Small and medium machine shops and packing lines need a robot that loads machines, moves trays and packs boxes several times a shift, from a bench between existing machines. The product is a six-axis robot arm. It works behind a fence in a dry hall. It stands on a bench that is already drilled, carries standard grippers, and is driven by an existing controller cabinet with 200 V drives. Gripper signals and air must reach the end of the forearm without hoses hanging outside. If power fails, the arm must hold its load wherever it is. It has to reach behind itself without unwinding first. It is a middle-priced product: cost matters, but accuracy and uptime sell it.

| Target | Value |
|---|---|
| Yearly volume | 400 |
| Load, gripper included | 12 kg |
| Load moments at the wrist, axes 4 / 5 / 6 | 25 / 25 / 9.8 N m |
| Reach to the wrist centre | 1400 mm |
| Speed, axes 1 to 3 / 4 / 5 / 6 | 150 / 250 / 300 / 600 °/s |
| Repeatability | ±0.1 mm |
| Turning range on the bench | at least ±200°, able to be narrowed mechanically (ISO 10218-1) |
| Mass without controller | at most 70 kg |
| Base | at most 230 mm wide, and 320 mm behind the turning axis, without cables |
| Bench | four M12 on a 160 mm square |
| Gripper | ISO 9409-1-31.5-4-M5 |
| Lines to the forearm's end | 15-pin signal, network, force sensor, two 6 mm air tubes |
| Surroundings | 5 to 40 °C |

**Design reasoning**

## What 12 kg does at full stretch

The load weighs 118 N. A wrist moment of 25 N m puts its centre at most 25/118 = 212 mm from the J5 axis. I take 650 mm for the upper arm, 650 mm for the forearm and a 100 mm offset at the shoulder, which gives the 1400 mm. My mass estimates are 15 kg for the upper arm, 5 for the elbow, 6 for the forearm and 2 for the wrist.

- J2, arm level: 118 × 1.512 = 178 N m for the load, and about 169 for the arm. Total 347 N m.
- J3, forearm level: 118 × 0.862 = 102 N m, and about 36 for forearm and wrist. Total 138 N m.
- J1 carries no weight on a level bench, but accelerates about 49 kg m².

## Where the motors go

| Choice | Kept | Loses |
|---|---|---|
| J2 motor | beside the joint, with a belt; the cover ends 123 mm from the middle | on the axis: 93 mm to the seat and 132 mm of motor and brake make 225 mm |
| Wrist motors | in the forearm head | behind the elbow: their shafts need J4's bore, which the user lines and air tubes need too |
| Reducer | strain wave | planetary with 1 arcminute of play: 0.43 mm at 1480 mm |
| Upper arm | hollow casting | milled from solid: a billet of about 610 × 188 × 150 mm, 46 kg |

The wrist motors in the head cost J3 about 6 N m (1.16 kg at 0.52 m). I accept that. Belts also leave J1 and J4 hollow, and add ratio at J1 to J4.

## Six drives

The motors are rated at 3000 rpm and run to 6000. "Average" and "peak" are the limits I set for each joint, within those of its reducer and, for the average, within three quarters of the motor's rated torque.

| Joint | Motor | Belt × reducer | Needed, N m | Average / peak, N m | Motor rated, N m | Brake holds, N m | °/s at 6000 rpm |
|---|---|---|---|---|---|---|---|
| J1 | 1000 W | 1.5 × 120 | acceleration | 400 / 800 | 573 | 720 | 200 |
| J2 | 750 W | 1.8 × 120 | 347 | 380 / 800 | 516 | 864 | 167 |
| J3 | 400 W | 1.5 × 120 | 138 | 140 / 217 | 229 | 270 | 200 |
| J4 | 150 W | 1.5 × 81 | 25 | 40 / 74 | 58 | 61 | 296 |
| J5 | 150 W | 1 × 100 | 25 | 27 / 37 | 48 | 50 | 360 |
| J6 | 150 W | 1 × 50 | 9.8 | 9.8 / 23 | 24 | 25 | 720 |

The reducers set the peaks, not the motors. J1 accelerates the stretched arm at 800/49 = 16 rad/s². J3 has only 217 − 138 = 79 N m left for about 11 kg m², so 7 rad/s². The controller must slow it for a full load.

J6's motor drives a cross shaft on the J5 axis and a pair of mitre gears. J6 therefore turns when J5 does, and the controller corrects it.

## Joints held on both sides

Every reducer has a crossed-roller bearing. When J1 accelerates, up to 800 N m reaches J2 as a sideways tilt, so J2, J3 and J5 also get a ball bearing at the opposite cheek. At J2 the two stand 115 mm apart, which puts at most 7 kN on the second one. The journals slide in these bearings, so that the crossed rollers alone locate the joint along its axis.

The J2 and J3 side plates are hollow (60 and 42 mm) and let the harness through.

## Stops, and where they are missing

J2 and J3 have steel stops with rubber that touches about half a degree beyond the range. J2's stop piece is held by two 14 mm collars that pass through it and 5.5 mm into the casting, so that these take the shear and not the M10 screws.

J1 turns ±240°. That is more than a full turn, so a simple fixed stop can't allow it. The base has two M10 threads for stops that narrow the range. Without them, only the controller protects the harness. J4, J5 and J6 have no stop pieces either, so at J4 too the lines depend on the controller. Before release, J1 and J4 each need a dragged stop, which allows more than a turn; neither is in the model yet.

## One harness, no slip ring

The harness twists at J1 to J4, between one screwed clip per link up to the forearm. Lines branch off only past the clip on their plug's own link, so no plug takes the twist. J1 gives 240° over 675 mm, or 356° a metre; J3 gives 351 and J4 333. The torsion cable allows 360.

The arm's power and signal sockets differ in size, and the plugs are keyed, so that they can't be swapped.

## Making 400 a year

| Pieces | Material | Process | What it asks of the shape |
|---|---|---|---|
| Base, shoulder, upper arm root, upper arm, elbow, forearm extension and head | aluminium A356 | sand cast in core packages, milled, painted | main walls of 4 to 8 mm, 2 mm of stock on milled faces, ribs that feed heavy bosses |
| Wrist body and nose | aluminium 6061-T6 | milled; turned and milled | faces within a cutter's reach |
| Input shafts | 42CrMo4 | turned, milled, ground | stepped seats |
| Twelve pulleys | aluminium 6061-T6 | turned, teeth milled, anodised | a flange on one side only |
| Eight covers, five moulds | ABS | injection moulded, painted | 2° draft, walls of about 2.4 mm |
| Motor plates | steel S235 | laser cut (J4's also bent), zinc plated | slots for belt tension |
| Stop pieces of J2 and J3 | stainless steel 304 | laser cut, then milled or drilled | flat outlines |

Die casting loses because the links are hollow, with openings smaller than the rooms behind them. Sand cores form these rooms without steel dies.

The forearm is lightly stressed: at its waist, 76 N m on a section of 1.33 × 10⁶ mm⁴ gives 76,000 × 44 / (1.33 × 10⁶) = 2.5 MPa. J1's peak adds about 6 MPa; cast A356 endures some 50. Casting thickness sets the wall.

Motors, brakes, reducers, belts, bearings, seals, mitre gears and connectors are bought.

## Building it, and getting back in

1. Build the motor units on their plates.
2. Lower the shoulder with its reducer into the base and screw it from below. Fit the J1 pulley, motor and belt, then the brake from above.
3. Slide the upper arm root between the shoulder's cheeks. Add the side plate, input shaft, pulley, motor and belt, then the stop and the upper arm. The elbow follows in the same way.
4. Add the J4 drive, the forearm and the wrist, which is built aside.
5. Thread the harness, close the clips at mid-travel, fit the covers, calibrate.

In service, the side covers open the belts of J2, J3, J5 and J6. Each motor comes off with its plate, and its leads unplug. Before a motor or belt of J4 to J6 comes off, the load does. At J2 and J3 that isn't enough: the arm itself would fall. Grease goes in and out through plugs at each reducer; only J6's leaves by way of the mitre gears.

## Against the brief

| Target | Verdict |
|---|---|
| 400 a year | processes chosen for it; not costed |
| 12 kg | J2 347 of 380 N m, J3 138 of 140: to be tested once the arm is weighed, as are J4's crossed rollers, which alone carry about 120 N m of bending. J1's peak adds 12 × 16 × 1.61 × 0.776 = 240 N m sideways from the load: before release, J1 must be slowed or J4's bearing enlarged to suit its moment limit |
| Wrist moments | met: 25 of 40, 25 of 27, 9.8 of 9.8 N m; the wrist's own weight adds about 1 N m at J4 and J5, and J6 has no margin |
| Reach | met: 100 + 650 + 650 = 1400 mm |
| Speeds | the gearing gives them at 6000 rpm: 167 °/s for the slowest main axis; 296, 360 and 720 for the wrist. Not shown at full load: J2 then needs 347 × 2.62 = 909 W at 150 °/s from a 750 W motor, which must be enlarged if its torque curve falls short |
| Repeatability | to be tested |
| Turning range | met, ±240°; threads for narrowing stops provided, but the stops are still to be drawn and sized for the stretched arm at full speed, and their strength to be tested |
| Mass | met by estimate, 63 kg; to be weighed |
| Base room | met: 200 of 230 mm wide, 283 of 320 mm back over the fan's screws |
| Bench and gripper patterns | met: four 13.5 mm holes on a 160 mm square; four M5 on 31.5 mm, with a 20 mm pilot |
| Existing cabinet | the motors suit its 200 V; whether it reads their encoders and has the 24 V rails and brake commands must be asked of the buyer |
| Lines to the forearm | met, all five |
| Holding without power | met when only the power fails: the brakes hold about twice the load at J3 (270 against 138 N m) and J5, and more elsewhere. Missed when a belt breaks, or when a motor or belt of J2 or J3 comes off for service: the brakes sit on the motors, so the arm can then fall. Before release, the J2 and J3 brakes must move to the reducers' input shafts and hold the joints as firmly as now, also while a belt is changed or grease goes in (the model still has both brakes on the motors). That takes 4 × 1.8 = 7.2 N m at J2 and 1.5 × 1.5 = 2.25 N m at J3. Still to be worked out: where these brakes leave the belts and grease plugs within reach, how much they widen the arm, and how hard the load swings when a belt of J4 to J6 breaks |
| 5 to 40 °C | to be tested; a fan and a heat block serve the enclosed J1 motor |
| Uptime | open: the life of reducers, belts and twisted harness must be worked out for the buyer's cycle, and tested |
| Middle price | not costed; needs quotes for castings and bought units |

My weak spots are brakes at J2 and J3 that hold nothing once their belt breaks or comes off, J3's thin margin, J4's bearing under J1's peak, J1 and J4 without stops, and a harness close to its cable's twist limit. J5's support bearing sits in an open aluminium seat that loosens when warm, so two washers retain it. Some edges of the cast screw seats are brushed by hand before painting.

design.py (build123d, millimetres) builds the pieces and their assembly, and ends with product, the parts list, where each made piece names the folder of its shop programs. Part 1 of 5:

FILE: design.py
"""Six-axis industrial arm: 1400 mm reach, 12 kg payload, every joint by servo motor, timing belt and strain-wave reducer.

A link's pieces are drawn in that link's frame (x forward, y left, z up, upper arm upright, forearm level);
round and flat pieces are drawn about their own z axis."""
from collections import defaultdict
from contextlib import contextmanager
from functools import cache
from math import acos, atan2, ceil, cos, degrees, hypot, pi, radians, sin, sqrt, tan
from typing import NamedTuple

from build123d import *


# ---------------------------------------------------------------- axes
OFFSET, J2_HIGH, UPPER, RISE, FORE, HAND = 100, 472, 650, 30, 650, 80
POSE = {"J1": -60, "J2": 29, "J3": -34.5, "J4": 0, "J5": -31, "J6": 0}
TRAVEL = {"J1": (-240, 240), "J2": (-135, 55), "J3": (-61, 202), "J4": (-200, 200), "J5": (-135, 135), "J6": (-360, 360)}

# ---------------------------------------------------------------- shop sizes
STOCK = 2  # on cast faces that are machined
LEAD_IN = 0.5  # chamfer of seats, spigots and shaft ends
PLAY, CLOSE = 0.04, 0.02  # a pilot under its bore, and a close one (g6)
GRIP, SMALL_GRIP = 0.01, 0.009  # a bearing's ring on its shaft (m5) or in its seat (M7), and on shafts of 8
TIGHT = 0.03  # the J5 and J6 wave generators on their shafts (s6), which holds them against their thrust
CORD, THIN_CORD = 1.5, 1  # of the O-rings, which are squeezed by a fifth
COVER_WALL, DRAFT = 2.4, 2
PITCH = {2.5: 0.45, 3: 0.5, 4: 0.7, 5: 0.8, 6: 1, 8: 1.25, 10: 1.5, 12: 1, 24: 1.5, 36: 1.5}
CLEARANCE = {2.5: 2.9, 3: 3.4, 4: 4.5, 5: 5.5, 6: 6.6, 8: 9, 10: 11}


# ---------------------------------------------------------------- bought units
class Reducer(NamedTuple):
    """A strain-wave reducer with its crossed-roller bearing; z runs from the back of the outer ring to the circular spline's face."""
    outer: float
    inner: float
    ring: float
    length: float
    outer_pcd: float
    inner_pcd: float
    outer_count: int
    inner_count: int
    screw: int
    pilot: float
    cam: float


class Motor(NamedTuple):
    """A servo motor; z = 0 is its flange, the shaft points to +z, encoder and brake lie behind."""
    frame: float
    corner: float
    body: float
    encoder: float
    pilot: float
    pcd: float
    screw: int
    shaft: float
    reach: float


class Brake(NamedTuple):
    d: float
    high: float
    pcd: float
    screw: int
    bore: float


class Plug(NamedTuple):
    """A latched wire-to-board plug. Its nose (width, height, depth) enters the socket, over the socket's pins; long is the body behind the nose."""
    pitch: float
    columns: int
    rows: int
    nose: tuple
    long: float
    rating: str


class Pulley(NamedTuple):
    """z runs from the hub, over the flange and the teeth, to the nose. screw is that of its two set screws; a key is (width, length)."""
    pitch: int
    teeth: int
    face: float
    bore: float
    hub_d: float
    hub: float
    screw: int
    key: tuple = ()
    nose: tuple = ()  # diameter, length
    well: tuple = ()  # diameter, depth; for the washer and screw on the shaft's end
    grease: float = 0  # the radius of three holes, through which the grease plugs behind it are reached


class Input(NamedTuple):
    """The input side of J2 or J3. The shaft's flange is screwed to a recess in the generator at floor; its bearing stands on a collar at seat (both along y)."""
    floor: float
    flange: tuple  # diameter, thickness
    pcd: float
    screw: int
    collar: float
    seat: float
    bearing: str
    end_screw: int


SIZE_40 = Reducer(170, 140, 36, 43, 158, 122, 12, 16, 6, 88, 95)
SIZE_25 = Reducer(110, 90, 22, 27, 102, 77, 12, 16, 4, 54, 60)
SIZE_20 = Reducer(90, 70, 20, 24, 82, 60, 12, 16, 3, 48, 48)
SIZE_17 = Reducer(80, 62, 15, 18.5, 72, 54, 8, 12, 3, 44, 42)
CUP_D, CUP_LONG, CUP_PCD, CUP_CAM, CUP_SEAL = 60, 23, 54, 42, 46  # the J6 reducer, a flat cup of size 17
CUP_OUT_D, CUP_OUT_PCD, CUP_PILOT = 50, 44, 22  # its output
MOTOR_1000 = Motor(80, 12, 92, 22, 70, 90, 5, 16, 69.5)
MOTOR_750 = Motor(80, 12, 86, 22, 70, 90, 5, 19, 35)
MOTOR_400 = Motor(60, 9, 76, 22, 50, 70, 4, 14, 25)
MOTOR_150 = Motor(40, 5, 54, 20, 30, 46, 3, 8, 20)
LARGE_BRAKE, MIDDLE_BRAKE, SMALL_BRAKE = Brake(76, 19, 64, 4, 16), Brake(56, 14, 47, 3, 10), Brake(37, 14, 30, 2.5, 6)
BRAKE_GAP, BRAKE_COLLAR, FLAT = 0.5, 5.5, 0.6
BEARINGS = {"618/5": (5, 11, 3), "688": (8, 16, 5), "6900": (10, 22, 6), "6901": (12, 24, 6), "6002": (15, 32, 9), "6003": (17, 35, 10),
            "6806": (30, 42, 7), "6808": (40, 52, 7), "6810": (50, 65, 7), "6814": (70, 90, 10)}  # bore, outside, width
CIRCLIPS = {12: (11.5, 1, 1.7), 17: (16.2, 1, 2.3), 24: (25.2, 1.2, 2.6), 35: (37, 1.5, 3.4)}  # DIN 471 and 472, by seat: the groove's diameter, thickness, width
END_WASHERS = {4: (12, 4.3, 1), 5: (18, 5.5, 2)}  # DIN 9021 and DIN 440: outside, bore, thickness
INPUTS = {"J2": Input(61, (42, 4), 32, 4, 21, 74, "6003", 5), "J3": Input(60, (32, 3), 23, 3, 15, 70, "6901", 4)}
FLOATING = {"J1": "6810", "J2": "6002", "J3": "6900", "J4": "6806", "J5": "688"}  # each wave generator's bearing that slides in its seat, on a wave washer
FLOAT, WAVE_HIGH = 1, 1.5  # the end play that a sliding ring has, and the free height of its washer
WAVE_WASHERS = {16: 12.5, 22: 17.5, 32: 26.5, 42: 36.5, 65: 58.5}  # the bore, by seat
SEALS = {"J1": (50, 60, 7), "J2": (17, 30, 7), "J3": (12, 22, 5), "J4": (30, 37, 4), "J5": (8, 12, 3), "J6": (10, 18, 4)}  # lip seals on the input shafts: bore, outside, width
END_CAPS = {"J2": (26, 6.5), "J3": (16, 4)}  # diameter and width; each shuts the bore by which an anvil reaches the generator's journal
BOSS_DEEP = {"J2": 17, "J3": 12}  # from the reducer's back to the end of the boss that has this bore
GROOVE = {3: (2, 1.35, 0.25), 5: (3, 2.15, 0.5)}  # 3GT and 5GT tooth gaps: width, depth, and the radius at the tooth tips
LINE = {3: 0.38, 5: 0.57}  # from the tooth tips to the belt's cords
GREASE_R, GREASE_SCREW, GREASE_HOLE = {"J1": 44, "J2": 25, "J3": 19, "J4": 26, "J5": 19.3}, 6, 9  # each reducer's inlet and outlet, from the joint's axis
PULLEYS = {
    "J1 motor pulley": Pulley(5, 36, 14, 16, 32, 10, 5), "J1 pulley": Pulley(5, 54, 14, 50, 66, 9, 5),
    "J2 motor pulley": Pulley(5, 25, 13, 19, 38, 9.5, 5, (6, 25)), "J2 pulley": Pulley(5, 45, 13, 14, 0, 0, 0, (5, 14), (28, 8), (19, 5), GREASE_R["J2"]),
    "J3 motor pulley": Pulley(3, 40, 10, 14, 30, 8, 4, (5, 18)), "J3 pulley": Pulley(3, 60, 10, 10, 0, 0, 0, (3, 12), (20, 7), (13, 3.5), GREASE_R["J3"]),
    "Small motor pulley": Pulley(3, 32, 7, 8, 18, 6, 3), "J4 pulley": Pulley(3, 48, 7, 30, 40, 6, 3), "Wrist pulley": Pulley(3, 32, 7, 8, 0, 0, 3)}
MITRE_TEETH, MITRE_FACE, MITRE_BACK = 20, 4, 20  # module 1; the hub's back lies 20 from the apex

# ---------------------------------------------------------------- base
FOOT, FOOT_HIGH, FOOT_SEAT, FOOT_BOLTS, FOOT_HOLE, DATUM = 200, 21, 17, 160, 13.5, 100  # four M12 on a square of 160
COLUMN_R, COLUMN_FOOT_R, COLUMN_KNEE, BASE_TOP, BASE_WALL = 92, 88, 175, 248, 6
BOX_HALF, BOX_REAR, BOX_STEP, BOX_TOP, BOX_FLOOR = 89, -217, -115, 234, 8
LIFT_PAD_X, LIFT_PAD_Z, LIFT_PAD_SPAN, PAD_Y = -10, 151, 80, 95
LIFT_RIB, LIFT_RIB_Y = 16, 70  # width and inner face of the ribs that tie the lifting bosses to the shelf, and feed them in casting
LIFT_DEEP = 19.5  # for the 17 long shank of a DIN 580 M10 eye bolt
WINDOW_X, WINDOW_Z, WINDOW = 8, 187, 38
RANGE_STOPS = [(-84, 58), (-84, -58)]  # two M10 for the stops that narrow J1's range (ISO 10218-1, 5.12), which catch the turntable's rib
HATCH_D, HATCH_SEAT, HATCH_DEEP, HATCH_PCD = 146, 176, 6, 161
J1_RING, J1_SHELF, J1_BELT, J1_CENTRES, J1_PLATE, J1_SLEEVE = 258, 199, 166, 160, 146, 108

# ---------------------------------------------------------------- shoulder
TABLE_R, TABLE_LOW, TABLE_FLOOR, TABLE_TOP = 93, 251, 272, 281
CHEEK_R, CHEEK_WAIST, CHEEK_LEAN, J2_CENTRES = 75, 65, 35, 150
CHEEK_IN, CHEEK_OUT, SHOULDER_REAR, SHOULDER_COVER_HIGH = 74.5, 101, -68, 22
BODY_ROOM, J2_RING, J2_SEAT, J2_PLATE, J2_BELT, J2_SIDE = 68, 30, 93, 81, 102, 84  # along y
CENTRE_COVER, CENTRE_COVER_Z = (144, 94, 24), 330

# ---------------------------------------------------------------- upper arm
DRUM_R, DRUM_HALF, NECK_HIGH, NECK_LEAN, NECK_MIDDLE, NECK_LONG = 88, 71, 111.5, 9.5, -9, 136
NECK_BOLTS, NECK_OPENING, NECK_FLANGE, NECK_SEAT = (116, 118), (96, 112), 12, 10
STOP_R, STOP_SPAN, STOP_LEAN, STOP_THICK = (86, 111), (33, 47), 5, 15  # the two rims, and the angle that each runs to either side; the middle leans back
STOP_BOLTS, STOP_BOLT_R, STOP_COLLAR, STOP_RECESS = 29, 96, (17, 3), (19, 13, 8)  # the recess's angle to either side, its width and its depth
STOP_BUSH, STOP_SUNK = 14, 6  # each collar's shank passes the stop piece and enters the root, and takes the shear
BUFFER_THICK, BUFFER_LONG, BUFFER_STEP = 6, 18, (8, 4)  # the step in each end of the stop piece: where it begins, and its depth
ARM_ROWS = [  # z; front, rear, half width; front, rear and half width of the four creases; the section's lean
    (85, 60, -75, 69, 58, -73, 68, 0), (115, 57, -76, 69, 55, -74, 66, 0), (150, 54, -77, 66, 50, -71, 55, 0), (190, 47, -77, 61, 38, -65, 47, 0),
    (230, 40, -76, 58, 28, -61, 42, 0), (270, 38, -76, 57, 24, -61, 42, 0), (320, 39, -77, 60, 29, -67, 46, 3), (375, 40, -79, 66, 37, -76, 57, 7),
    (418, 40, -80, 69, 38, -78, 65, 10), (430, 41, -82, 71, 39, -80, 69, 10), (545, 41, -82, 71, 39, -80, 70, 0)]  # the last three are the step up to the fork
ARM_WALL = 6
FORK_R, FORK_LOW_R, FORK_LEAN, J3_CENTRES = 57, 63, 8, 155
FORK_IN, FORK_OUT, ARM_COVER_HIGH, FORK_BLEND = 71.5, 92, 18, 6
CROTCH = [(-120, -152), (-34, -114), (27, -114), (60, -173)]  # from J3
SWEEP = [(84, 60), (97, 76.5), (250, 76.5)]  # along J4, and radius: what the forearm's corners sweep, with 4 to spare
OVERRUN = 0.8  # degrees by which the crotch is hollowed beyond J3's range, so that the stop meets before the castings do
J3_SPAN, J3_SKEW = 164.7, -2.5  # from J3 to its motor, which lies forward of the cheek's middle line
J3_RING, J3_SEAT, J3_PLATE, J3_BELT, J3_SIDE = 43, 82, 76, 91, 80  # along y

# ---------------------------------------------------------------- elbow
ELBOW_R, ELBOW_HALF, ELBOW_BOX, ELBOW_CORNER, ELBOW_FRONT, ELBOW_WALL = 67, 68, (126, 118), 22, 97, 5
ELBOW_REAR, ELBOW_REAR_LEAN, ELBOW_COVER = 61, 12, (148, 124, 37)
ELBOW_LID, ELBOW_LID_X, LAMP_AT = (104, 66), 18, (-12, -16)
ELBOW_LEFT, J3_STOP_R, J3_STOP_SPAN, J3_STOP_THICK = 64, (57, 73), (-22.5, 59.5), 6  # the face under the J3 stop; the stop's rims, and the angles of its ends
J3_STOP_SCREWS, J3_STOP_DOWEL = (-14, 41), 52
PIN_D, PIN_BUFFER, PIN_END = 12, 16, 65  # the pin in the upper arm's left cheek that the J3 stop meets, its rubber ring, and its end along y
J4_WALL, J4_RING, J4_BELT, J4_PLATE, J4_MOTOR = 64, 75, 45, 32, (-6, -12)  # along x; the motor's y and z
J4_SLEEVE, SLEEVE_D, SLEEVE_BORE, SLEEVE_PCD = 73, 22.6, 20.6, 47
J4_BOSS, J4_SEAL_SEAT = 61, 4.5  # along x: the face of the boss behind the wall; the depth of a seal's seat under each bearing

# ---------------------------------------------------------------- forearm
EXTENSION_REAR, EXTENSION_FRONT, LUG, FOREARM_PILOT, FOREARM_WALL = 110, 420, 12, 80, 4
J4_FLANGE, J4_FLANGE_CORNER, REAR_BOLTS, FRONT_BOLTS = (122, 118), 30, (90, 86), (101, 44)
REAR_DOWEL, FRONT_DOWEL = (0, 48), (50, 0)  # y, z
EXTENSION_ROWS = [  # x; half width, top, bottom, corner radius
    (106, 60, 58, -58, 33), (150, 58, 55, -56, 32), (220, 53, 48, -50, 29), (290, 48, 45, -45, 26), (325, 47, 44, -44, 26),
    (360, 51, 46, -48, 29), (395, 57, 52, -56, 34), (424, 59, 54, -58, 36)]
PAD_AT, PAD_SPAN = [(185, 54), (392, 53), (235, -50.5)], 34  # x, z of the pads for clipping outside lines on
HEAD_FLANGE, HEAD_HALF, HEAD_TOP, HEAD_STEP, WRIST_R, FORK_GAP = 442, 42, 52, 545, 46, 34
SLOT = [(556, 52), (577, 12)]  # the fork's root, from the top to the middle
HEAD_LID, HEAD_LID_X, AIR_AT, HUMP_X, HUMP_R = (66, 76), 509, [(512, 26), (521, -26)], 472, 36
BULGE = [(443, 19), (505, 31)]  # the side cover's height along x
COVER_FLAT, RAMP_END, COVER_BLEND, SOCKET_AT = 14, 604, 2.5, (21, 22)
WRIST_MOTOR, WRIST_PLATE, WRIST_BELT, WRIST_EAR = (520, 21), 30, 43, 27

# ---------------------------------------------------------------- wrist
BODY_R, BODY_HALF, BODY_FRONT, EAR, EAR_BOLTS = 44, 32, 43, (28, 94), (13, 82)
NOSE_D, NOSE_WALL, NOSE_FRONT, BOSS_D, BOSS_REAR = 67, 6, 77, 24, MITRE_BACK
FLANGE_D, TOOL_PCD, TOOL_PILOT = 62, 31.5, 20  # ISO 9409-1-31.5-4-M5
CARTRIDGE_PCD, J5_SEAT, J5_BEARING, CROSS_BEARING = 31, 37.5, 31, 32  # along y: the floor under the J5 holder, and the 688 behind each pulley
RETAINER_PCD, RETAINER_TURN, RETAINER_SCREW = 61, 120, 4  # two screws beside the belt, whose washers lap the outer ring of J5's support bearing

# ---------------------------------------------------------------- harness
POWER, SIGNAL, USER, AIR = "orange rubber", "black rubber", "grey rubber", "blue plastic"
LINES = {  # diameter, finish, place in the bundle
    "air 0": (6, AIR, (0.4, 5.5)), "air 1": (6, AIR, (5.0, 1.5)), "user": (5, USER, (-4.4, 2.6)), "network": (4, USER, (-4.8, -4.3)), "force": (4, USER, (-1.3, -6.3)),
    "J2 power": (5, POWER, (-5.1, -10.5)), "J3 power": (4.5, POWER, (2.3, -8.8)), "J4 power": (4, POWER, (-8.8, -4.1)), "J5 power": (4, POWER, (2.3, -4.5)), "J6 power": (4, POWER, (-2.1, -1.3)),
    "J2 encoder": (3.5, SIGNAL, (-0.8, -11.5)), "J3 encoder": (3.5, SIGNAL, (5.8, -6.7)), "J4 encoder": (3.5, SIGNAL, (-8.7, 2.8)), "J5 encoder": (3.5, SIGNAL, (5.9, -3.2)),
    "J6 encoder": (3.5, SIGNAL, (-6.6, -1.0)), "gyro 1": (3.5, SIGNAL, (-10.3, -7.8)), "gyro 2": (3.5, SIGNAL, (-4.2, 6.9)),
    "lamp plus": (1.5, "red rubber", (4.1, 6.4)), "lamp minus": (1.5, SIGNAL, (5.3, 5.3))}
BUNDLE = {"base": 23, "shoulder": 23, "upper arm": 21, "elbow": 20, "forearm": 17}  # round the lines that each link's clip holds
BUNDLE_MIDDLE = {"base": (-2.6, -1.9), "shoulder": (-2.6, -1.9), "upper arm": (-0.9, -1.2), "elbow": (-1.5, -0.9), "forearm": (0, 0)}
BUNDLE_BEND, LEAST_BEND = 26, 3.3  # the radius of the bundle's bends, and the least of one line's, in diameters
CLIP_BAND, CLIP_WIDE, CLIP_EAR = 1, 10, 5  # the ear is from a clip's loop to its screw
J2_CLIP_AT, J3_CLIP_AT, J4_CLIP_AT, WRIST_CLIP_AT = (140, 89), (132, 83), 0, 453  # from the joint, and the face along y; along x
COIL_START, COIL_STEP, COIL_R, COIL_CORNERS = 135, 22, 32, 14  # the bundle's two loose turns in the forearm extension, six corners to a turn
FEEDS = {  # lines that join the bundle at the base's clip: the terminal and the place on it, the straight run out of it, corners, the run into the clip
    "user": ("user", (0, 0), 6, (-155, 73, 183), (-71, 59, 132), (-59, 56, 57), 15),
    "network": ("network", (-2.1, 0), 6, (-160, 61, 180), (-84, 19, 147), (-85, 39, 33), 36),
    "force": ("network", (2.1, 0), 9, (-156, 55, 193), (-81, 44, 139), (-54, 7, 25), 20),
    "air 0": ("air 0", (0, 0), 17, (-133, 46, 39), (-95, 28, 43), 31), "air 1": ("air 1", (0, 0), 72, (-98, 22, 42), 15),
    "lamp plus": ("lamp output", (-1.25, 0), 6, (-134, -67, 158), (-123, -74, 145), (-93, -26, 78), (-57, 12, 60), 8),
    "lamp minus": ("lamp output", (1.25, 0), 6, (-158, -60, 180), (-119, -69, 147), (-90, -25, 75), (-69, 14, 58), 15)}
BRANCHES = {  # each line leaves the bundle only past the clip on its plug's own link: the run out of the clip, corners, the straight run into the plug
    "J2 power": (38, (2, -62, 382), (-41, -42, 390), 22), "J2 encoder": (21, (-11, -54, 389), (-21, -40, 392), 24), "gyro 1": (29, (5, -84, 380), (-38, -47, 365), 11),
    "J3 power": (30, (-54, -82, 539), (-51, -81, 510), (-42, -62, 479), (-29, -31, 431), 21), "J3 encoder": (28, (-49, -80, 534), (-46, -81, 517), (-44, -61, 489), (-42, -32, 445), 24),
    "J4 power": (12, (40, 32, 37), (-4, 20, 52), (-38, 17, -37), 42), "J4 encoder": (19, (16, 37, 31), (-10, 27, 14), (-11, 17, -48), 17),
    "gyro 2": (18, (18, 2, 60), 12), "lamp plus": (17, (-2, -10, 59), 6), "lamp minus": (16, (-2, -12, 60), 6),
    "J5 power": (14, 9), "J5 encoder": (13, 8), "J6 power": (23, 14), "J6 encoder": (20, 15), "air 0": (21, 23), "air 1": (18, 20),
    "user": (18, (483, 34, 14), 21), "network": (14, (484, -34, -18), 23), "force": (13, (485, -35, -8), 25)}
OUTLETS = {"user": ("user outlet", (0, 0)), "network": ("network outlet", (0, 2.1)), "force": ("network outlet", (0, -2.1)), "air 0": ("air outlet 0", (0, 0)),
           "air 1": ("air outlet 1", (0, 0)), "lamp plus": ("lamp", (-1.25, 0)), "lamp minus": ("lamp", (1.25, 0))}  # where a line's terminal has another name, and the place on it

X, Y, Z = Vector(1, 0, 0), Vector(0, 1, 0), Vector(0, 0, 1)
ON_FLOOR = (Align.CENTER, Align.CENTER, Align.MIN)


# ================================================================ places
def facing(way, at=(0, 0, 0), along=None):
    """A place whose z points the given way."""
    return Location(Plane(at, x_dir=along or (Y if abs(way.X) > 0.9 else X), z_dir=way))


def circle_of(place, pcd, count, start=0):
    return [place * Rot(0, 0, start + 360 * k / count) * Pos(pcd / 2, 0) for k in range(count)]


def corners_of(place, wide, high):
    return [place * Pos(u * wide / 2, v * high / 2) for u in (1, -1) for v in (1, -1)]


def spots(place, *points):
    return [place * Pos(*point) for point in points]


def raised(places, by):
    return [place * Pos(0, 0, by) for place in places]


def polar(r, angle):
    return r * cos(radians(angle)), r * sin(radians(angle))


def loop_r(link):
    """The outside of the clip that holds the harness on a link."""
    return BUNDLE[link] / 2 + CLIP_BAND


def clip_reach(link):
    """From the clip's screw to the middle of its loop."""
    return loop_r(link) + CLIP_EAR


def outer_circle(reducer, place):
    return circle_of(place, reducer.outer_pcd, reducer.outer_count, 0 if reducer.outer_count == 12 else 22.5)


def inner_circle(reducer, place):
    return circle_of(place, reducer.inner_pcd, reducer.inner_count, 180 / reducer.inner_count)


# ================================================================ features
class Cut(NamedTuple):
    """A machined feature. Each place lies on the face that it starts from, with z toward the tool; size is a diameter or an outline."""
    kind: str
    places: list
    size: object
    depth: float = 0
    above: float = STOCK + 1
    island: float = 0
    lead: float = LEAD_IN


def faced(place, outline, above=STOCK + 1):
    return Cut("face", [place], outline, 0, above)


def pocketed(place, outline, depth, above=STOCK + 1):
    return Cut("pocket", [place], outline, depth, above)


def recessed(place, outline, depth):
    """A pocket of any outline."""
    return Cut("recess", [place], outline, depth, 0.1)


def screw_seat(place, flat, high, depth, r, side=0):
    """A notch that is milled from the side, for a screw's head to bear on its wall. The place lies on that wall, with y along the screw;
    the notch may run on to one side."""
    return pocketed(place, rounded(flat + 2 * r + abs(side), high, r, (side / 2, high / 2)), depth, 0.5)


def contoured(place, outline, depth):
    return Cut("contour", [place], outline, depth, 0.1)


def bored(place, d, depth, above=STOCK + 1, island=0):
    return Cut("bore", [place], d, depth, above, island)


def seated(place, d, depth):
    """A finely bored seat with its lead-in."""
    return Cut("seat", [place], d, depth, 0.1)


def bearing_seat(place, number, grip=GRIP):
    _, outside, wide = BEARINGS[number]
    return seated(place, outside - grip, wide)


def floating_seat(place, joint):
    """H7, and deeper than the bearing by its wave washer."""
    _, outside, wide = BEARINGS[FLOATING[joint]]
    return seated(place, outside, wide + FLOAT)


def anvil_way(place, joint):
    """Through the boss behind the floating bearing."""
    return bored(place, END_CAPS[joint][0], BOSS_DEEP[joint] + 1)


def sealed_seat(place, d, depth, cord=CORD):
    """Its lead-in is the three-cornered gland of an O-ring, between the spigot and its flange."""
    return seated(place, d, depth)._replace(lead=1.4 * cord)


def back_faced(place, d, through):
    """The far side of a wall, faced through a bore of the given diameter."""
    return Cut("back", [place], d, 0, STOCK + 0.5, through)


def spot_faced(places, d, depth=0, above=STOCK + 1):
    return Cut("spot", places, d, depth, above)


def drilled(places, d, depth, above=0.1):
    return Cut("drill", places, d, depth, above)


def cleared(places, m, depth, above=0.1):
    return drilled(places, CLEARANCE[m], depth, above)


def countersunk(places, m, depth):
    """For an ISO 10642 head."""
    return Cut("sink", places, CLEARANCE[m], depth, 0.1, lead=(2.24 * m - CLEARANCE[m]) / 2)


def reamed(places, d, depth):
    return Cut("ream", places, d, depth, 0.1)


def tapped(places, m, depth, above=0.1):
    return Cut("tap", places, m, depth, above)


def core_size(m):
    return round((m - PITCH[m]) * 20 + 0.01) / 20


def pilot_depth(cut):
    """How deep the drill goes; it passes a tap by two pitches."""
    return cut.depth + (2 * PITCH[cut.size] if cut.kind == "tap" else 0)


def removed_by(cut):
    """What a feature takes away, about its own origin."""
    def rod(d, low, high):
        return Solid.make_cylinder(d / 2, high - low, Plane.XY.offset(low))

    if cut.kind in ("face", "pocket", "recess", "contour"):
        face = cut.size.face()
        if cut.kind == "contour":
            face = Face(Wire.make_rect(400, 400), [face.outer_wire()])
        return Solid.extrude(Pos(0, 0, -cut.depth) * face, Z * (cut.depth + cut.above))
    if cut.kind == "back":
        return rod(cut.size, -cut.above, 0)
    shape = rod(cut.size, -cut.depth, cut.above)
    if cut.kind == "tap":
        return shape + rod(core_size(cut.size), -pilot_depth(cut), 0)
    if cut.kind in ("seat", "sink"):
        return shape + Solid.make_cone(cut.size / 2, cut.size / 2 + cut.lead + 0.1, cut.lead + 0.1, Plane.XY.offset(-cut.lead))
    return shape - rod(cut.island, -cut.depth - 1, cut.above + 1) if cut.island else shape


def machine(work):
    """Cuts the features, one after the other, from the part that is being built."""
    for cut in work:
        shape = removed_by(cut)
        add([place * shape for place in cut.places], mode=Mode.SUBTRACT)


def machined(blank, work):
    with BuildPart() as piece:
        add(blank)
        machine(work)
    return piece.part


def posts(places, d, low, high, mode=Mode.ADD):
    """Round bosses or holes along each place's z."""
    with Locations(*raised(places, low)):
        Cylinder(d / 2, high - low, align=ON_FLOOR, mode=mode)


def slab(outline, place, low, high, mode=Mode.ADD, taper=0):
    """An outline extruded along a place's z."""
    extrude(place * Pos(0, 0, low) * outline, high - low, dir=Plane(place).z_dir, taper=taper, mode=mode)


HERE = Location()
ACROSS = Location(Plane.XZ)  # for side outlines: x forward, y up, z to the robot's right


# ================================================================ outlines
def rounded(wide, high, r=0, at=(0, 0)):
    with BuildSketch() as outline:
        with Locations(at):
            RectangleRounded(wide, high, r) if r else Rectangle(wide, high)
    return outline.sketch


def polygon(points, r=0):
    area = sum(a[0] * b[1] - a[1] * b[0] for a, b in zip(points, points[1:] + points[:1]))
    with BuildSketch() as outline:
        Polygon(*(points if area > 0 else points[::-1]), align=None)
        if r:
            fillet(outline.vertices(), r)
    return outline.sketch


def sector(radii, spans, r):
    """A piece of a ring; spans are the angles at which the inner and the outer rim begin and end."""
    inner, outer = ([polar(radius, angle) for angle in (first, (first + last) / 2, last)] for radius, (first, last) in zip(radii, spans))
    with BuildSketch() as outline:
        with BuildLine():
            ThreePointArc(*inner)
            Line(inner[-1], outer[-1])
            ThreePointArc(*outer[::-1])
            Line(outer[0], inner[0])
        make_face()
        if r:
            fillet(outline.vertices(), r)
    return outline.sketch


def peanut(inset=0):
    """The shoulder's cheek: from J2, x toward the motor."""
    r, waist, half = CHEEK_R - inset, CHEEK_WAIST - inset, J2_CENTRES / 2
    hollow = (half**2 + waist**2 - r**2) / (2 * (r - waist))
    u, v = half * r / (r + hollow), (waist + hollow) * r / (r + hollow)
    with BuildSketch() as outline:
        with BuildLine():
            ThreePointArc((u, v), (-r, 0), (u, -v))
            ThreePointArc((u, -v), (half, -waist), (J2_CENTRES - u, -v))
            ThreePointArc((J2_CENTRES - u, -v), (J2_CENTRES + r, 0), (J2_CENTRES - u, v))
            ThreePointArc((J2_CENTRES - u, v), (half, waist), (u, v))
        make_face()
    return outline.sketch


def paddle(near, far, centres):
    """Two circles and their tangents."""
    angle = degrees(acos((near - far) / centres))
    (a, b), (c, d) = polar(near, angle), polar(far, angle)
    with BuildSketch() as outline:
        with BuildLine():
            ThreePointArc((a, b), (-near, 0), (a, -b))
            Line((a, -b), (centres + c, -d))
            ThreePointArc((centres + c, -d), (centres + far, 0), (centres + c, d))
            Line((centres + c, d), (a, b))
        make_face()
    return outline.sketch


def fork_outline(inset=0):
    """The upper arm's cheek: from J3, x toward the motor."""
    return paddle(FORK_R - inset, FORK_LOW_R - inset, J3_CENTRES)


def head_outline(rear, top, inset=0):
    """The forearm head from the side."""
    r, top = WRIST_R - inset, top - inset
    with BuildSketch() as outline:
        with BuildLine():
            Polyline((FORE, r), (HEAD_STEP, top), (rear + inset, top), (rear + inset, -top), (HEAD_STEP, -top), (FORE, -r))
            ThreePointArc((FORE, -r), (FORE + r, 0), (FORE, r))
        make_face()
    return outline.sketch


def eased(rows, count):
    """Rows at even steps, on curves that pass through the given ones without overshoot."""
    rates = [[(v - u) / (b[0] - a[0]) for u, v in zip(a, b)] for a, b in zip(rows, rows[1:])]
    slopes = [rates[0], *([2 * p * q / (p + q) if p * q > 0 else 0 for p, q in zip(a, b)] for a, b in zip(rates, rates[1:])), rates[-1]]
    for i in range(count):
        s = rows[0][0] + (rows[-1][0] - rows[0][0]) * i / (count - 1)
        k = min(sum(row[0] <= s for row in rows), len(rows) - 1) - 1
        h = rows[k + 1][0] - rows[k][0]
        t = (s - rows[k][0]) / h
        yield [(1 + 2 * t) * (1 - t)**2 * a + t * (1 - t)**2 * h * p + t * t * (3 - 2 * t) * b + t * t * (t - 1) * h * q
               for a, b, p, q in zip(rows[k], rows[k + 1], slopes[k], slopes[k + 1])]


def creased(z, front, rear, half, nose, tail, edge, lean):
    """Four arcs that meet in creases."""
    middle = (nose + tail) / 2
    ring = [(nose, -edge), (front, 0), (nose, edge), (middle, half), (tail, edge), (rear, 0), (tail, -edge), (middle, -half), (nose, -edge)]
    return Wire([Edge.make_three_point_arc(*[(x, y, z + (x - middle) * tan(radians(lean))) for x, y in ring[k:k + 3]]) for k in (0, 2, 4, 6)])


def creased_loft(rows):
    """The upper arm's flowing beam, and the straight block that carries the fork."""
    return Solid.make_loft([creased(*row) for row in eased(rows[:-2], 13)]) + Solid.make_loft([creased(*row) for row in rows[-3:]], ruled=True)


def rounded_loft(rows):
    """The forearm's tube: each section is a rounded rectangle."""
    return Solid.make_loft([facing(X, (x, 0, 0)) * rounded(2 * half, top - low, r, (0, (top + low) / 2)).wire() for x, half, top, low, r in eased(rows, 14)])


# ================================================================ base
FLOOR = facing(-Z)
J1_BACK = facing(-Z, (0, 0, J1_RING))
J1_FACE = J1_RING - SIZE_40.length
J1_BEARING, J1_SEAL, J1_LIP = J1_FACE - 4, J1_FACE - 12, 54  # the floors under the lower bearing and its seal, and the bore below them
J1_MOTOR = facing(Z, (-J1_CENTRES, 0, J1_PLATE))
J1_EARS = [(24, 57), (-24, 57), (-4, -57)]
BASE_REAR = facing(-X, (BOX_REAR, 0, (BOX_TOP + BOX_FLOOR) / 2), along=-Y)  # x to the right as seen from behind, y up
BASE_LID = facing(Z, ((BOX_REAR + BOX_STEP) / 2, 0, BOX_TOP))
BASE_HATCH = facing(-Z, (0, 0, HATCH_DEEP))
BASE_WINDOW = facing(-Y, (WINDOW_X, -PAD_Y, WINDOW_Z))
REAR_SCREWS = [(u, v) for u in (-81, 81) for v in (-104, -35, 35, 86)] + [(-40, 105), (40, 105), (0, -103)]
LID_SCREWS = [(u, v) for u in (-32, 6, 43) for v in (-80, 80)]


def bolt_recess(side, grown=0):
    """The hollow in the rear box that lets a spanner reach a rear foot bolt."""
    with BuildPart() as recess:
        for y, rear, top in ((BOX_HALF + 1, -124, 134), (66 - grown, -104, 88)):
            with BuildSketch(Plane.XZ.offset(-side * y)):
                add(polygon([(30, -20), (30, top + grown), (rear - grown, top + grown), (rear - grown, -20)], 14))
        loft()
    return recess.part


def lifting_holes(side):
    return spots(facing(side * Y, (LIFT_PAD_X, side * PAD_Y, LIFT_PAD_Z)), (LIFT_PAD_SPAN / 2, 0), (-LIFT_PAD_SPAN / 2, 0))


def column(inset, low, high):
    with BuildPart() as body:
        with BuildSketch(Plane.XZ):
            add(polygon([(0, low), (COLUMN_FOOT_R - inset, low), (COLUMN_R - inset, COLUMN_KNEE), (COLUMN_R - inset, high), (0, high)]))
        revolve(axis=Axis.Z)
    return body.part


@cache
def base_skin():
    with BuildPart() as skin:
        slab(polygon([(-20, BOX_FLOOR), (-20, BASE_TOP - 2), (BOX_STEP + 3, BASE_TOP - 2), (BOX_STEP + 3, BOX_TOP + STOCK),
                      (BOX_REAR - STOCK, BOX_TOP + STOCK), (BOX_REAR - STOCK, BOX_FLOOR)]), ACROSS, -BOX_HALF, BOX_HALF)
        fillet(skin.edges().filter_by(Axis.X).group_by(Axis.Z)[0], 5)
        add([bolt_recess(1), bolt_recess(-1)], mode=Mode.SUBTRACT)
        with BuildPart() as foot:
            slab(rounded(FOOT - 2, FOOT, 12, (-1, 0)), HERE, -STOCK, FOOT_HIGH)
            fillet(foot.faces().sort_by(Axis.Z)[-1].edges(), 3)
        slab(rounded(8, DATUM, 0, (FOOT / 2 + STOCK - 4, 0)), HERE, -STOCK, FOOT_SEAT)
        add(column(0, FOOT_HIGH - 1, BASE_TOP + STOCK))
        with Locations((0, 0, FOOT_HIGH)):
            Cone(COLUMN_FOOT_R + 4, COLUMN_FOOT_R - 1, 6, align=ON_FLOOR)
        for side in (1, -1):
            slab(rounded(LIFT_PAD_SPAN + 26, 26, 12.9), facing(side * Y, (LIFT_PAD_X, side * PAD_Y, LIFT_PAD_Z)), -26, 0)
        slab(rounded(WINDOW + 2, WINDOW + 2, 4), BASE_WINDOW, -14, 0)
        posts(spots(HERE, *RANGE_STOPS), 22, BASE_TOP - 4, BASE_TOP + STOCK)
    return skin.part


@cache
def base_room():
    wall, half = BASE_WALL, BOX_HALF - BASE_WALL
    with BuildPart() as room:
        slab(polygon([(-26, BOX_FLOOR + wall), (-26, BASE_TOP - 2 - wall), (BOX_STEP + 9, BASE_TOP - 2 - wall), (BOX_STEP + 9, BOX_TOP - 10),
                      (BOX_REAR + 9, BOX_TOP - 10), (BOX_REAR + 9, BOX_FLOOR + wall)], 4), ACROSS, -half, half)
        add([bolt_recess(1, wall - 1), bolt_recess(-1, wall - 1)], mode=Mode.SUBTRACT)
        posts([HERE], 2 * COLUMN_R + 2, J1_SHELF, BASE_TOP, Mode.SUBTRACT)
        posts([HERE], 2 * COLUMN_R + 14, 0, FOOT_HIGH - 4, Mode.SUBTRACT)
        for side in (1, -1):  # ledges for the motor plate
            slab(rounded(70, 50, 6, (0, side * 71)), J1_MOTOR, -12, -STOCK, Mode.SUBTRACT)
        posts(spots(HERE, *RANGE_STOPS), 22, BASE_TOP - 24, BASE_TOP, Mode.SUBTRACT)
        posts(spots(J1_MOTOR, *J1_EARS), 18, -10, STOCK, Mode.SUBTRACT)
        posts(spots(J1_MOTOR, *J1_EARS), 12.5, -22.5, -10, Mode.SUBTRACT)
        add(column(wall, FOOT_HIGH - 4, J1_SHELF - STOCK))
        for boss in lifting_holes(1) + lifting_holes(-1):  # a boss behind each lifting hole, and its rib
            ahead, beside, high = boss.position
            posts([boss], 20, -LIFT_DEEP - 8.5, 0, Mode.SUBTRACT)
            slab(rounded(LIFT_RIB, 2 * (PAD_Y - LIFT_RIB_Y), 4, (ahead, beside)), HERE, high, J1_FACE, Mode.SUBTRACT)
        posts([HERE], HATCH_D, -20, FOOT_HIGH)
        posts([HERE], J1_LIP - 2 * STOCK, J1_SHELF - 5, BASE_TOP)
        slab(rounded(148, 194, 12), BASE_REAR, -12, 20)
        slab(rounded(85, 144, 12, (4.5, 0)), BASE_LID, -12, 20)
        posts([BASE_WINDOW], 22, -16, 15)
        with BuildPart():  # the reducer's well
            posts([HERE], SIZE_40.outer, J1_FACE + STOCK, BASE_TOP + 20)
            posts([HERE], SIZE_40.pilot + 2 * STOCK, J1_FACE, J1_FACE + 3 + STOCK, Mode.SUBTRACT)
            posts([HERE], J1_LIP - 2 * STOCK, J1_FACE, BASE_TOP)
    return room.part


def base_work():
    top, spigot = facing(Z, (0, 0, BASE_TOP)), facing(Z, (0, 0, J1_FACE + 3))
    shelf = inner_circle(SIZE_40, facing(-Z, (0, 0, J1_SHELF)))
    feet = [screw_seat(facing(side * Y, (way * FOOT_BOLTS / 2, side * FOOT / 2, FOOT_SEAT), along=-side * X), 26, 14, FOOT / 2 - FOOT_BOLTS / 2 + 13, 5, -6.5 * side * way)
            for side in (1, -1) for way in (1, -1)]
    return [
        faced(FLOOR, rounded(FOOT + 10, FOOT + 10)), bored(FLOOR, HATCH_SEAT, HATCH_DEEP), spot_faced(shelf, 18),
        tapped(circle_of(BASE_HATCH, HATCH_PCD, 6), 4, 9.5), drilled(corners_of(FLOOR, FOOT_BOLTS, FOOT_BOLTS), FOOT_HOLE, FOOT_HIGH + 1),
        faced(top, rounded(2 * COLUMN_R + 8, 2 * COLUMN_R + 8)), tapped(spots(top, *RANGE_STOPS), 10, 16),
        pocketed(BASE_LID, rounded(120, 2 * BOX_HALF + 24, 0, (-8, 0)), 0),
        bored(top, SIZE_40.outer + 4, BASE_TOP - J1_FACE - 3), bored(spigot, SIZE_40.outer + 4, 3, 0.1, SIZE_40.pilot - PLAY),
        bored(spigot, J1_LIP, J1_FACE + 6 - J1_SHELF, 0.1), bearing_seat(spigot, "6810", grip=0), seated(facing(Z, (0, 0, J1_BEARING)), SEALS["J1"][1], J1_BEARING - J1_SEAL),
        cleared(inner_circle(SIZE_40, facing(Z, (0, 0, J1_FACE))), 6, J1_FACE - J1_SHELF + 1),
        spot_faced(spots(J1_MOTOR, *J1_EARS), 20, 0, BOX_TOP - J1_PLATE + 1), tapped(spots(J1_MOTOR, *J1_EARS), 6, 24.5), tapped(spots(BASE_LID, *LID_SCREWS), 4, 9.5),
        faced(BASE_REAR, rounded(2 * BOX_HALF + 4, BOX_TOP)), tapped(spots(BASE_REAR, *REAR_SCREWS), 4, 11.5),
        faced(facing(X, (FOOT / 2, 0, 8)), rounded(DATUM + 4, 24)),
        *feet, *[tapped(lifting_holes(side), 10, LIFT_DEEP) for side in (1, -1)],
        tapped(corners_of(BASE_WINDOW, WINDOW - 9, WINDOW - 9), 3, 6)]


def casting(skin, room):
    with BuildPart() as raw:
        add(skin)
        add(room, mode=Mode.SUBTRACT)
    return raw.part


def make_base():
    return machined(casting(base_skin(), base_room()), base_work())


# ================================================================ shoulder
def cheek(side, y):
    """On J2, y from the middle plane on that side; x toward the motor."""
    return facing(side * Y, (OFFSET, side * y, J2_HIGH), along=Vector(-sin(radians(CHEEK_LEAN)), 0, -cos(radians(CHEEK_LEAN))))


J2_FACE = J2_RING + SIZE_40.length
J2_MOTOR = cheek(1, J2_PLATE) * Pos(J2_CENTRES, 0)
J2_EARS = [(51, 0), (-16, 50), (-16, -50)]
J2_RECESS, J2_HOLDER_PCD, J2_SIDE_PCD, J2_SIDE_PILOT = 114, 98, 94, 76
SHOULDER_SCREWS = [(u, v) for u in (0, J2_CENTRES) for v in (CHEEK_R - 7.5, 7.5 - CHEEK_R)]
J2_CLIP = cheek(-1, J2_CLIP_AT[1]) * Pos(J2_CLIP_AT[0], clip_reach("shoulder"))  # on a tongue in the right cheek's window
SHOULDER_BACK = facing(-X, (SHOULDER_REAR, 0, CENTRE_COVER_Z), along=-Y)
CENTRE_SCREWS = [(u * (CENTRE_COVER[0] / 2 - 6), v * 30) for u in (1, -1) for v in (1, -1)]
GYRO_PLATE, GYRO_PLATE_SCREWS = (112, 44), [(51, 0), (-51, 0)]
J1_PORTS = [Rot(0, 0, angle) * facing(X, (TABLE_R, 0, (J1_RING + TABLE_FLOOR) / 2)) for angle in (165, 195)]  # grease in and out, between the reducer's screws


def shoulder_body(inset):
    """The housing between the cheeks, from the side."""
    with BuildSketch() as outline:
        add(polygon([(SHOULDER_REAR - STOCK + 2 * inset, TABLE_TOP - 5), (SHOULDER_REAR - STOCK + 2 * inset, 381 - inset / 2), (-26, 420 - 1.4 * inset), (12 - inset / 3, 427 - 1.1 * inset),
                     (56 - inset, 394 - inset / 2), (87 - inset, 350), (80 - inset, 318), (50, TABLE_TOP - 3)], 5))
        with Locations((OFFSET, J2_HIGH)):
            Circle(DRUM_R + 3 + inset, mode=Mode.SUBTRACT)
    return outline.sketch


@cache
def shoulder_skin():
    with BuildPart() as skin:
        with BuildSketch(Plane.XZ):
            add(polygon([(0, TABLE_LOW - STOCK), (TABLE_R, TABLE_LOW - STOCK), (TABLE_R, 300), (TABLE_R - 3, 314), (TABLE_R - 14, 326), (0, 326)]))
        revolve(axis=Axis.Z)
        slab(rounded(60, 200, 0, (SHOULDER_REAR - STOCK - 30, 0)), HERE, TABLE_TOP, 400, Mode.SUBTRACT)
        slab(shoulder_body(0), ACROSS, -CHEEK_IN - 1.5, CHEEK_IN + 1.5)
        with BuildPart(mode=Mode.PRIVATE) as plate:
            slab(peanut(), HERE, CHEEK_IN, CHEEK_OUT + STOCK)
            fillet(plate.faces().sort_by(Axis.Z)[0].edges(), 3)
        add([cheek(side, 0) * plate.part for side in (1, -1)])
        posts([cheek(1, 0)], SIZE_40.inner, J2_FACE - STOCK, CHEEK_IN + 1)
        with BuildPart():  # the rib that carries J1's origin mark
            for z, nose, wide in ((TABLE_LOW - STOCK, 105, 44), (272, 105, 40), (302, 92, 24)):
                with BuildSketch(Plane.XY.offset(z)):
                    add(rounded(30, wide, 9, (nose - 15, 0)))
            loft(ruled=True)
    return skin.part


@cache
def shoulder_room():
    with BuildPart() as room:
        slab(shoulder_body(5), ACROSS, -BODY_ROOM, BODY_ROOM)
        posts([HERE], 2 * TABLE_R + 40, TABLE_LOW, TABLE_TOP, Mode.SUBTRACT)
        with BuildPart(mode=Mode.SUBTRACT):  # the turntable's wall
            posts([HERE], 260, TABLE_LOW, 300)
            posts([HERE], 2 * TABLE_R - 14, TABLE_LOW, 300, Mode.SUBTRACT)
        posts([HERE], 116, TABLE_FLOOR, TABLE_TOP + 3)
        posts([HERE], 44, TABLE_LOW - 20, TABLE_TOP)
        slab(rounded(90, 72, 12, (0, 2)), SHOULDER_BACK, -20, 20)
        for side in (1, -1):
            with BuildPart():  # the tray under the cover
                slab(peanut(6), cheek(side, 0), J2_PLATE + STOCK if side > 0 else 81, CHEEK_OUT + 20)
                posts(spots(cheek(side, 0), *SHOULDER_SCREWS), 13, 70, CHEEK_OUT + STOCK, Mode.SUBTRACT)
                if side > 0:
                    posts([cheek(side, 0)], 2 * CHEEK_R - 4, 70, CHEEK_OUT + STOCK, Mode.SUBTRACT)
                    posts([cheek(side, 0)], J2_RECESS - 2 * STOCK, J2_SEAT + STOCK, CHEEK_OUT + 10)
                else:
                    posts([cheek(side, 0)], J2_SIDE_PCD + 14, 70, J2_SIDE + STOCK, Mode.SUBTRACT)
            posts([cheek(side, 0)], (SIZE_40.pilot if side > 0 else J2_SIDE_PILOT) - 2 * STOCK, 60, CHEEK_OUT + 10)
        slab(rounded(86, 84, 12), J2_MOTOR, -20, 10)
        slab(rounded(112, 100, 48, (J2_CENTRES + 6, 0)), cheek(-1, 0), 60, 90)
        slab(rounded(18, 64, 8.9, (0, 23)), J2_CLIP, CHEEK_IN - J2_CLIP_AT[1], -4, Mode.SUBTRACT)
        posts([J2_CLIP], 12, -5, STOCK, Mode.SUBTRACT)
    return room.part

def shoulder_work():
    under, floor = facing(-Z, (0, 0, TABLE_LOW)), facing(-Z, (0, 0, J1_RING))
    left, right, seat, side = cheek(1, CHEEK_OUT), cheek(-1, CHEEK_OUT), cheek(1, J2_SEAT), cheek(-1, J2_SIDE)
    rise = (TABLE_FLOOR - J1_RING) / 2
    mouths = [port * facing(-Y, (0, -rise, GREASE_R["J1"] - TABLE_R)) for port in J1_PORTS]
    return [
        faced(under, rounded(220, 200)), seated(under, SIZE_40.outer, J1_RING - TABLE_LOW), seated(floor, 60, 11), floating_seat(floor, "J1"),
        tapped(outer_circle(SIZE_40, floor), 6, 15.5), drilled(mouths, 5, rise),
        drilled(J1_PORTS, core_size(GREASE_SCREW), TABLE_R - GREASE_R["J1"] + 3), tapped(J1_PORTS, GREASE_SCREW, 8),
        faced(left, rounded(J2_CENTRES + 160, 160, 0, (J2_CENTRES / 2, 0))), bored(left, J2_RECESS, CHEEK_OUT - J2_SEAT), sealed_seat(seat, SIZE_40.pilot, J2_SEAT - J2_FACE + 3),
        back_faced(cheek(1, J2_FACE), SIZE_40.inner + 2, SIZE_40.pilot), pocketed(J2_MOTOR, rounded(122, 116, 44), 0),
        spot_faced(inner_circle(SIZE_40, left), 11, CHEEK_OUT - J2_SEAT, 0.1), cleared(inner_circle(SIZE_40, seat), 6, J2_SEAT - J2_FACE + 1),
        tapped(circle_of(seat, J2_HOLDER_PCD, 4), 4, 9), tapped(spots(J2_MOTOR, *J2_EARS), 5, 10), tapped(spots(left, *SHOULDER_SCREWS), 4, 9.5),
        faced(right, rounded(J2_CENTRES + 160, 160, 0, (J2_CENTRES / 2, 0))), bored(side, J2_SIDE_PCD + 16, 0), seated(side, J2_SIDE_PILOT, J2_SIDE - CHEEK_IN + 1),
        tapped(circle_of(side, J2_SIDE_PCD, 6, 30), 5, 11.5), tapped(spots(right, *SHOULDER_SCREWS), 4, 9.5), spot_faced([J2_CLIP], 14), tapped([J2_CLIP], 4, 10),
        pocketed(SHOULDER_BACK, rounded(170, 116, 10, (0, 10)), 0), tapped(spots(SHOULDER_BACK, *CENTRE_SCREWS), 4, 9.6), tapped(spots(SHOULDER_BACK, *GYRO_PLATE_SCREWS), 3, 6)]


def make_shoulder():
    return machined(casting(shoulder_skin(), shoulder_room()), shoulder_work())


# ================================================================ upper arm: root and beam
NECK = Pos(0, 0, NECK_HIGH) * Rot(0, -NECK_LEAN, 0) * Pos(NECK_MIDDLE, 0)  # the face between the two castings
NECK_DOWELS, DOWEL_SUNK = [(57, 0), (-57, 0)], 7  # a round dowel and a diamond pin
J2_BACK = facing(Y, (0, J2_RING, 0))
STOP_FACE = facing(Y, (0, DRUM_HALF, 0), along=-X) * Rot(0, 0, -STOP_LEAN)  # x rearward, y through the stop piece's middle
STOP_HOLES = [polar(STOP_BOLT_R, 90 + side * STOP_BOLTS) for side in (1, -1)]


def root_outline(inset, above):
    """The drum, and its tangents to the neck's two edges."""
    r, points = DRUM_R - inset, []
    for way in (1, -1):
        edge = (NECK * Pos(way * (NECK_LONG / 2 - inset), 0, above)).position
        touch = degrees(acos(edge.X / hypot(edge.X, edge.Z)) - way * acos(r / hypot(edge.X, edge.Z)))
        points += [polar(r, touch), (edge.X, edge.Z)][::way]
    with BuildSketch() as outline:
        with BuildLine():
            Polyline(*points)
            ThreePointArc(points[-1], (0, -r), points[0])
        make_face()
    return outline.sketch


@cache
def root_skin():
    with BuildPart() as skin:
        slab(root_outline(0, STOCK), ACROSS, -DRUM_HALF - STOCK, DRUM_HALF + STOCK)
        for face, edge in zip(skin.faces().filter_by(Axis.Y).sort_by(Axis.Y), (STOCK + 2.5, STOCK + 0.8)):
            chamfer([e for e in skin.edges() if abs(e.center().Y - face.center().Y) < 0.01 and e.center().Z < NECK_HIGH - 15], edge)
    return skin.part


@cache
def root_room():
    with BuildPart() as room:
        slab(root_outline(6, -NECK_FLANGE - 8), ACROSS, -J2_RING + 8, DRUM_HALF - 7)
        slab(rounded(*NECK_OPENING, 30), NECK, -60, 20)
        with BuildPart(mode=Mode.SUBTRACT):  # the bulkhead, and the ring and boss on it
            posts([J2_BACK], 2 * DRUM_R + 4, -21, 60)
            posts([J2_BACK], 2 * 71, -21, -8, Mode.SUBTRACT)
            posts([J2_BACK], 46, -BOSS_DEEP["J2"], 0)
        posts([facing(-Y)], 100, DRUM_HALF - 14, DRUM_HALF, Mode.SUBTRACT)
        posts(spots(STOP_FACE, *STOP_HOLES), 22, -32, 0, Mode.SUBTRACT)
        posts([facing(-Y)], 80, DRUM_HALF - 20, DRUM_HALF + 20)
        posts([J2_BACK], SIZE_40.outer - 2 * STOCK, STOCK, DRUM_HALF - J2_RING + 20)
    return room.part


def root_work():
    left, right, stops = facing(Y, (0, DRUM_HALF, 0)), facing(-Y, (0, -DRUM_HALF, 0)), spots(STOP_FACE, *STOP_HOLES)
    return [
        faced(left, rounded(184, 260)), seated(left, SIZE_40.outer, DRUM_HALF - J2_RING), floating_seat(J2_BACK, "J2"), anvil_way(J2_BACK, "J2"),
        tapped(outer_circle(SIZE_40, J2_BACK), 6, 15.5), *[seated(hole, STOP_BUSH, STOP_SUNK) for hole in stops], tapped(raised(stops, -STOP_SUNK), 10, 18.5),
        faced(right, rounded(184, 260)), bearing_seat(right, "6814"),
        faced(NECK, rounded(150, 150)), tapped(corners_of(NECK, *NECK_BOLTS), 8, 16), reamed(spots(NECK, *NECK_DOWELS), 6, 8)]


def make_root():
    return machined(casting(root_skin(), root_room()), root_work())


def fork(side, y):
    """On J3, y from the middle plane on that side; x toward the motor."""
    return facing(side * Y, (0, side * y, UPPER), along=Vector(-sin(radians(FORK_LEAN)), 0, -cos(radians(FORK_LEAN))))


J3_FACE = J3_RING + SIZE_25.length
J3_MOTOR = fork(1, J3_PLATE) * Pos(*polar(J3_SPAN, J3_SKEW))
J3_EARS, J3_TRAY = [(-37.5, -28), (-32.5, 41), (13.5, 41)], (-9.5, 7)  # from the motor: its plate's screws, and its plate's middle
J3_HOLDER_PCD, J3_SIDE_PCD, J3_SIDE_PILOT = 63, 74, 56
J3_CLIP = fork(-1, J3_CLIP_AT[1]) * Pos(J3_CLIP_AT[0], clip_reach("upper arm"))  # on a boss in the right cheek's window
J3_STOP_PATH = sum(J3_STOP_R) / 2
PIN = Pos(0, 0, UPPER) * Rot(0, 180 - (sum(TRAVEL["J3"]) + sum(J3_STOP_SPAN)) / 2, 0) * facing(Y, (J3_STOP_PATH, FORK_OUT, 0))  # opposite the stop's middle at mid-travel
ARM_SCREWS = [(u, v * side) for u, v in ((0, FORK_R - 6), (J3_CENTRES - 5, FORK_LOW_R - 6)) for side in (1, -1)]


def crotch(grown):
    """Cuts the gap between the cheeks, the scoop that the folded forearm lies in, and its room to turn at both ends of J3's travel."""
    slab(polygon([(x - grown / 2, UPPER + z - grown) for x, z in CROTCH + [(100, 80), (-120, 80)]], 12), ACROSS, -FORK_IN, FORK_IN, Mode.SUBTRACT)
    scoop = Pos(41, 0, UPPER - 205) * Rot(0, -14, 0) * Pos(92, 0, -10 - 4 * grown) * Solid.make_cylinder(92 + grown, 140 + 4 * grown)
    between = Solid.make_box(400, 2 * FORK_IN - 9, UPPER, Plane((-200, 4.5 - FORK_IN, 0)))
    add(scoop & between, mode=Mode.SUBTRACT)
    for angle, way, rows in zip(TRAVEL["J3"], (-1, 1), ([(60, SWEEP[-1][1]), SWEEP[-1]], SWEEP)):
        with BuildPart(mode=Mode.PRIVATE) as sweep:
            with BuildSketch():
                add(polygon([(rows[0][0] - grown, 0), *[(x - grown / 2, r + grown) for x, r in rows], (rows[-1][0], 0)]))
            revolve(axis=Axis.X)
        add(Pos(0, 0, UPPER) * Rot(0, -angle - way * OVERRUN, 0) * Pos(0, 0, RISE) * sweep.part & between, mode=Mode.SUBTRACT)


@cache
def arm_skin():
    with BuildPart() as skin:
        add(creased_loft(ARM_ROWS))
        slab(rounded(NECK_LONG, 2 * DRUM_HALF, 3), NECK, -STOCK - 5, NECK_FLANGE)
        slab(rounded(300, 300), NECK, -60, -STOCK, Mode.SUBTRACT)
        for bolt, out in zip(corners_of(NECK, *NECK_BOLTS), corners_of(HERE, 20, 20)):  # scoops for the screws, open to the corners
            slab(rounded(42, 42, 9), bolt * out, NECK_SEAT + STOCK, 130, Mode.SUBTRACT)
        for side in (1, -1):
            slab(fork_outline(), fork(side, 0), FORK_IN - 6, FORK_OUT + STOCK)
            with BuildPart():  # the blend under the cheek, which fades at its flanks
                for y, down in ((FORK_IN - 4, 1.6 * FORK_BLEND), (FORK_IN + FORK_BLEND, 0)):
                    with BuildSketch(fork(side, y) * Pos(J3_CENTRES + down, 0)):
                        Circle(FORK_LOW_R - 2)
                loft()
        crotch(0)
        posts([fork(1, 0)], SIZE_25.inner - 2, J3_FACE - STOCK, FORK_IN + 1)
    return skin.part
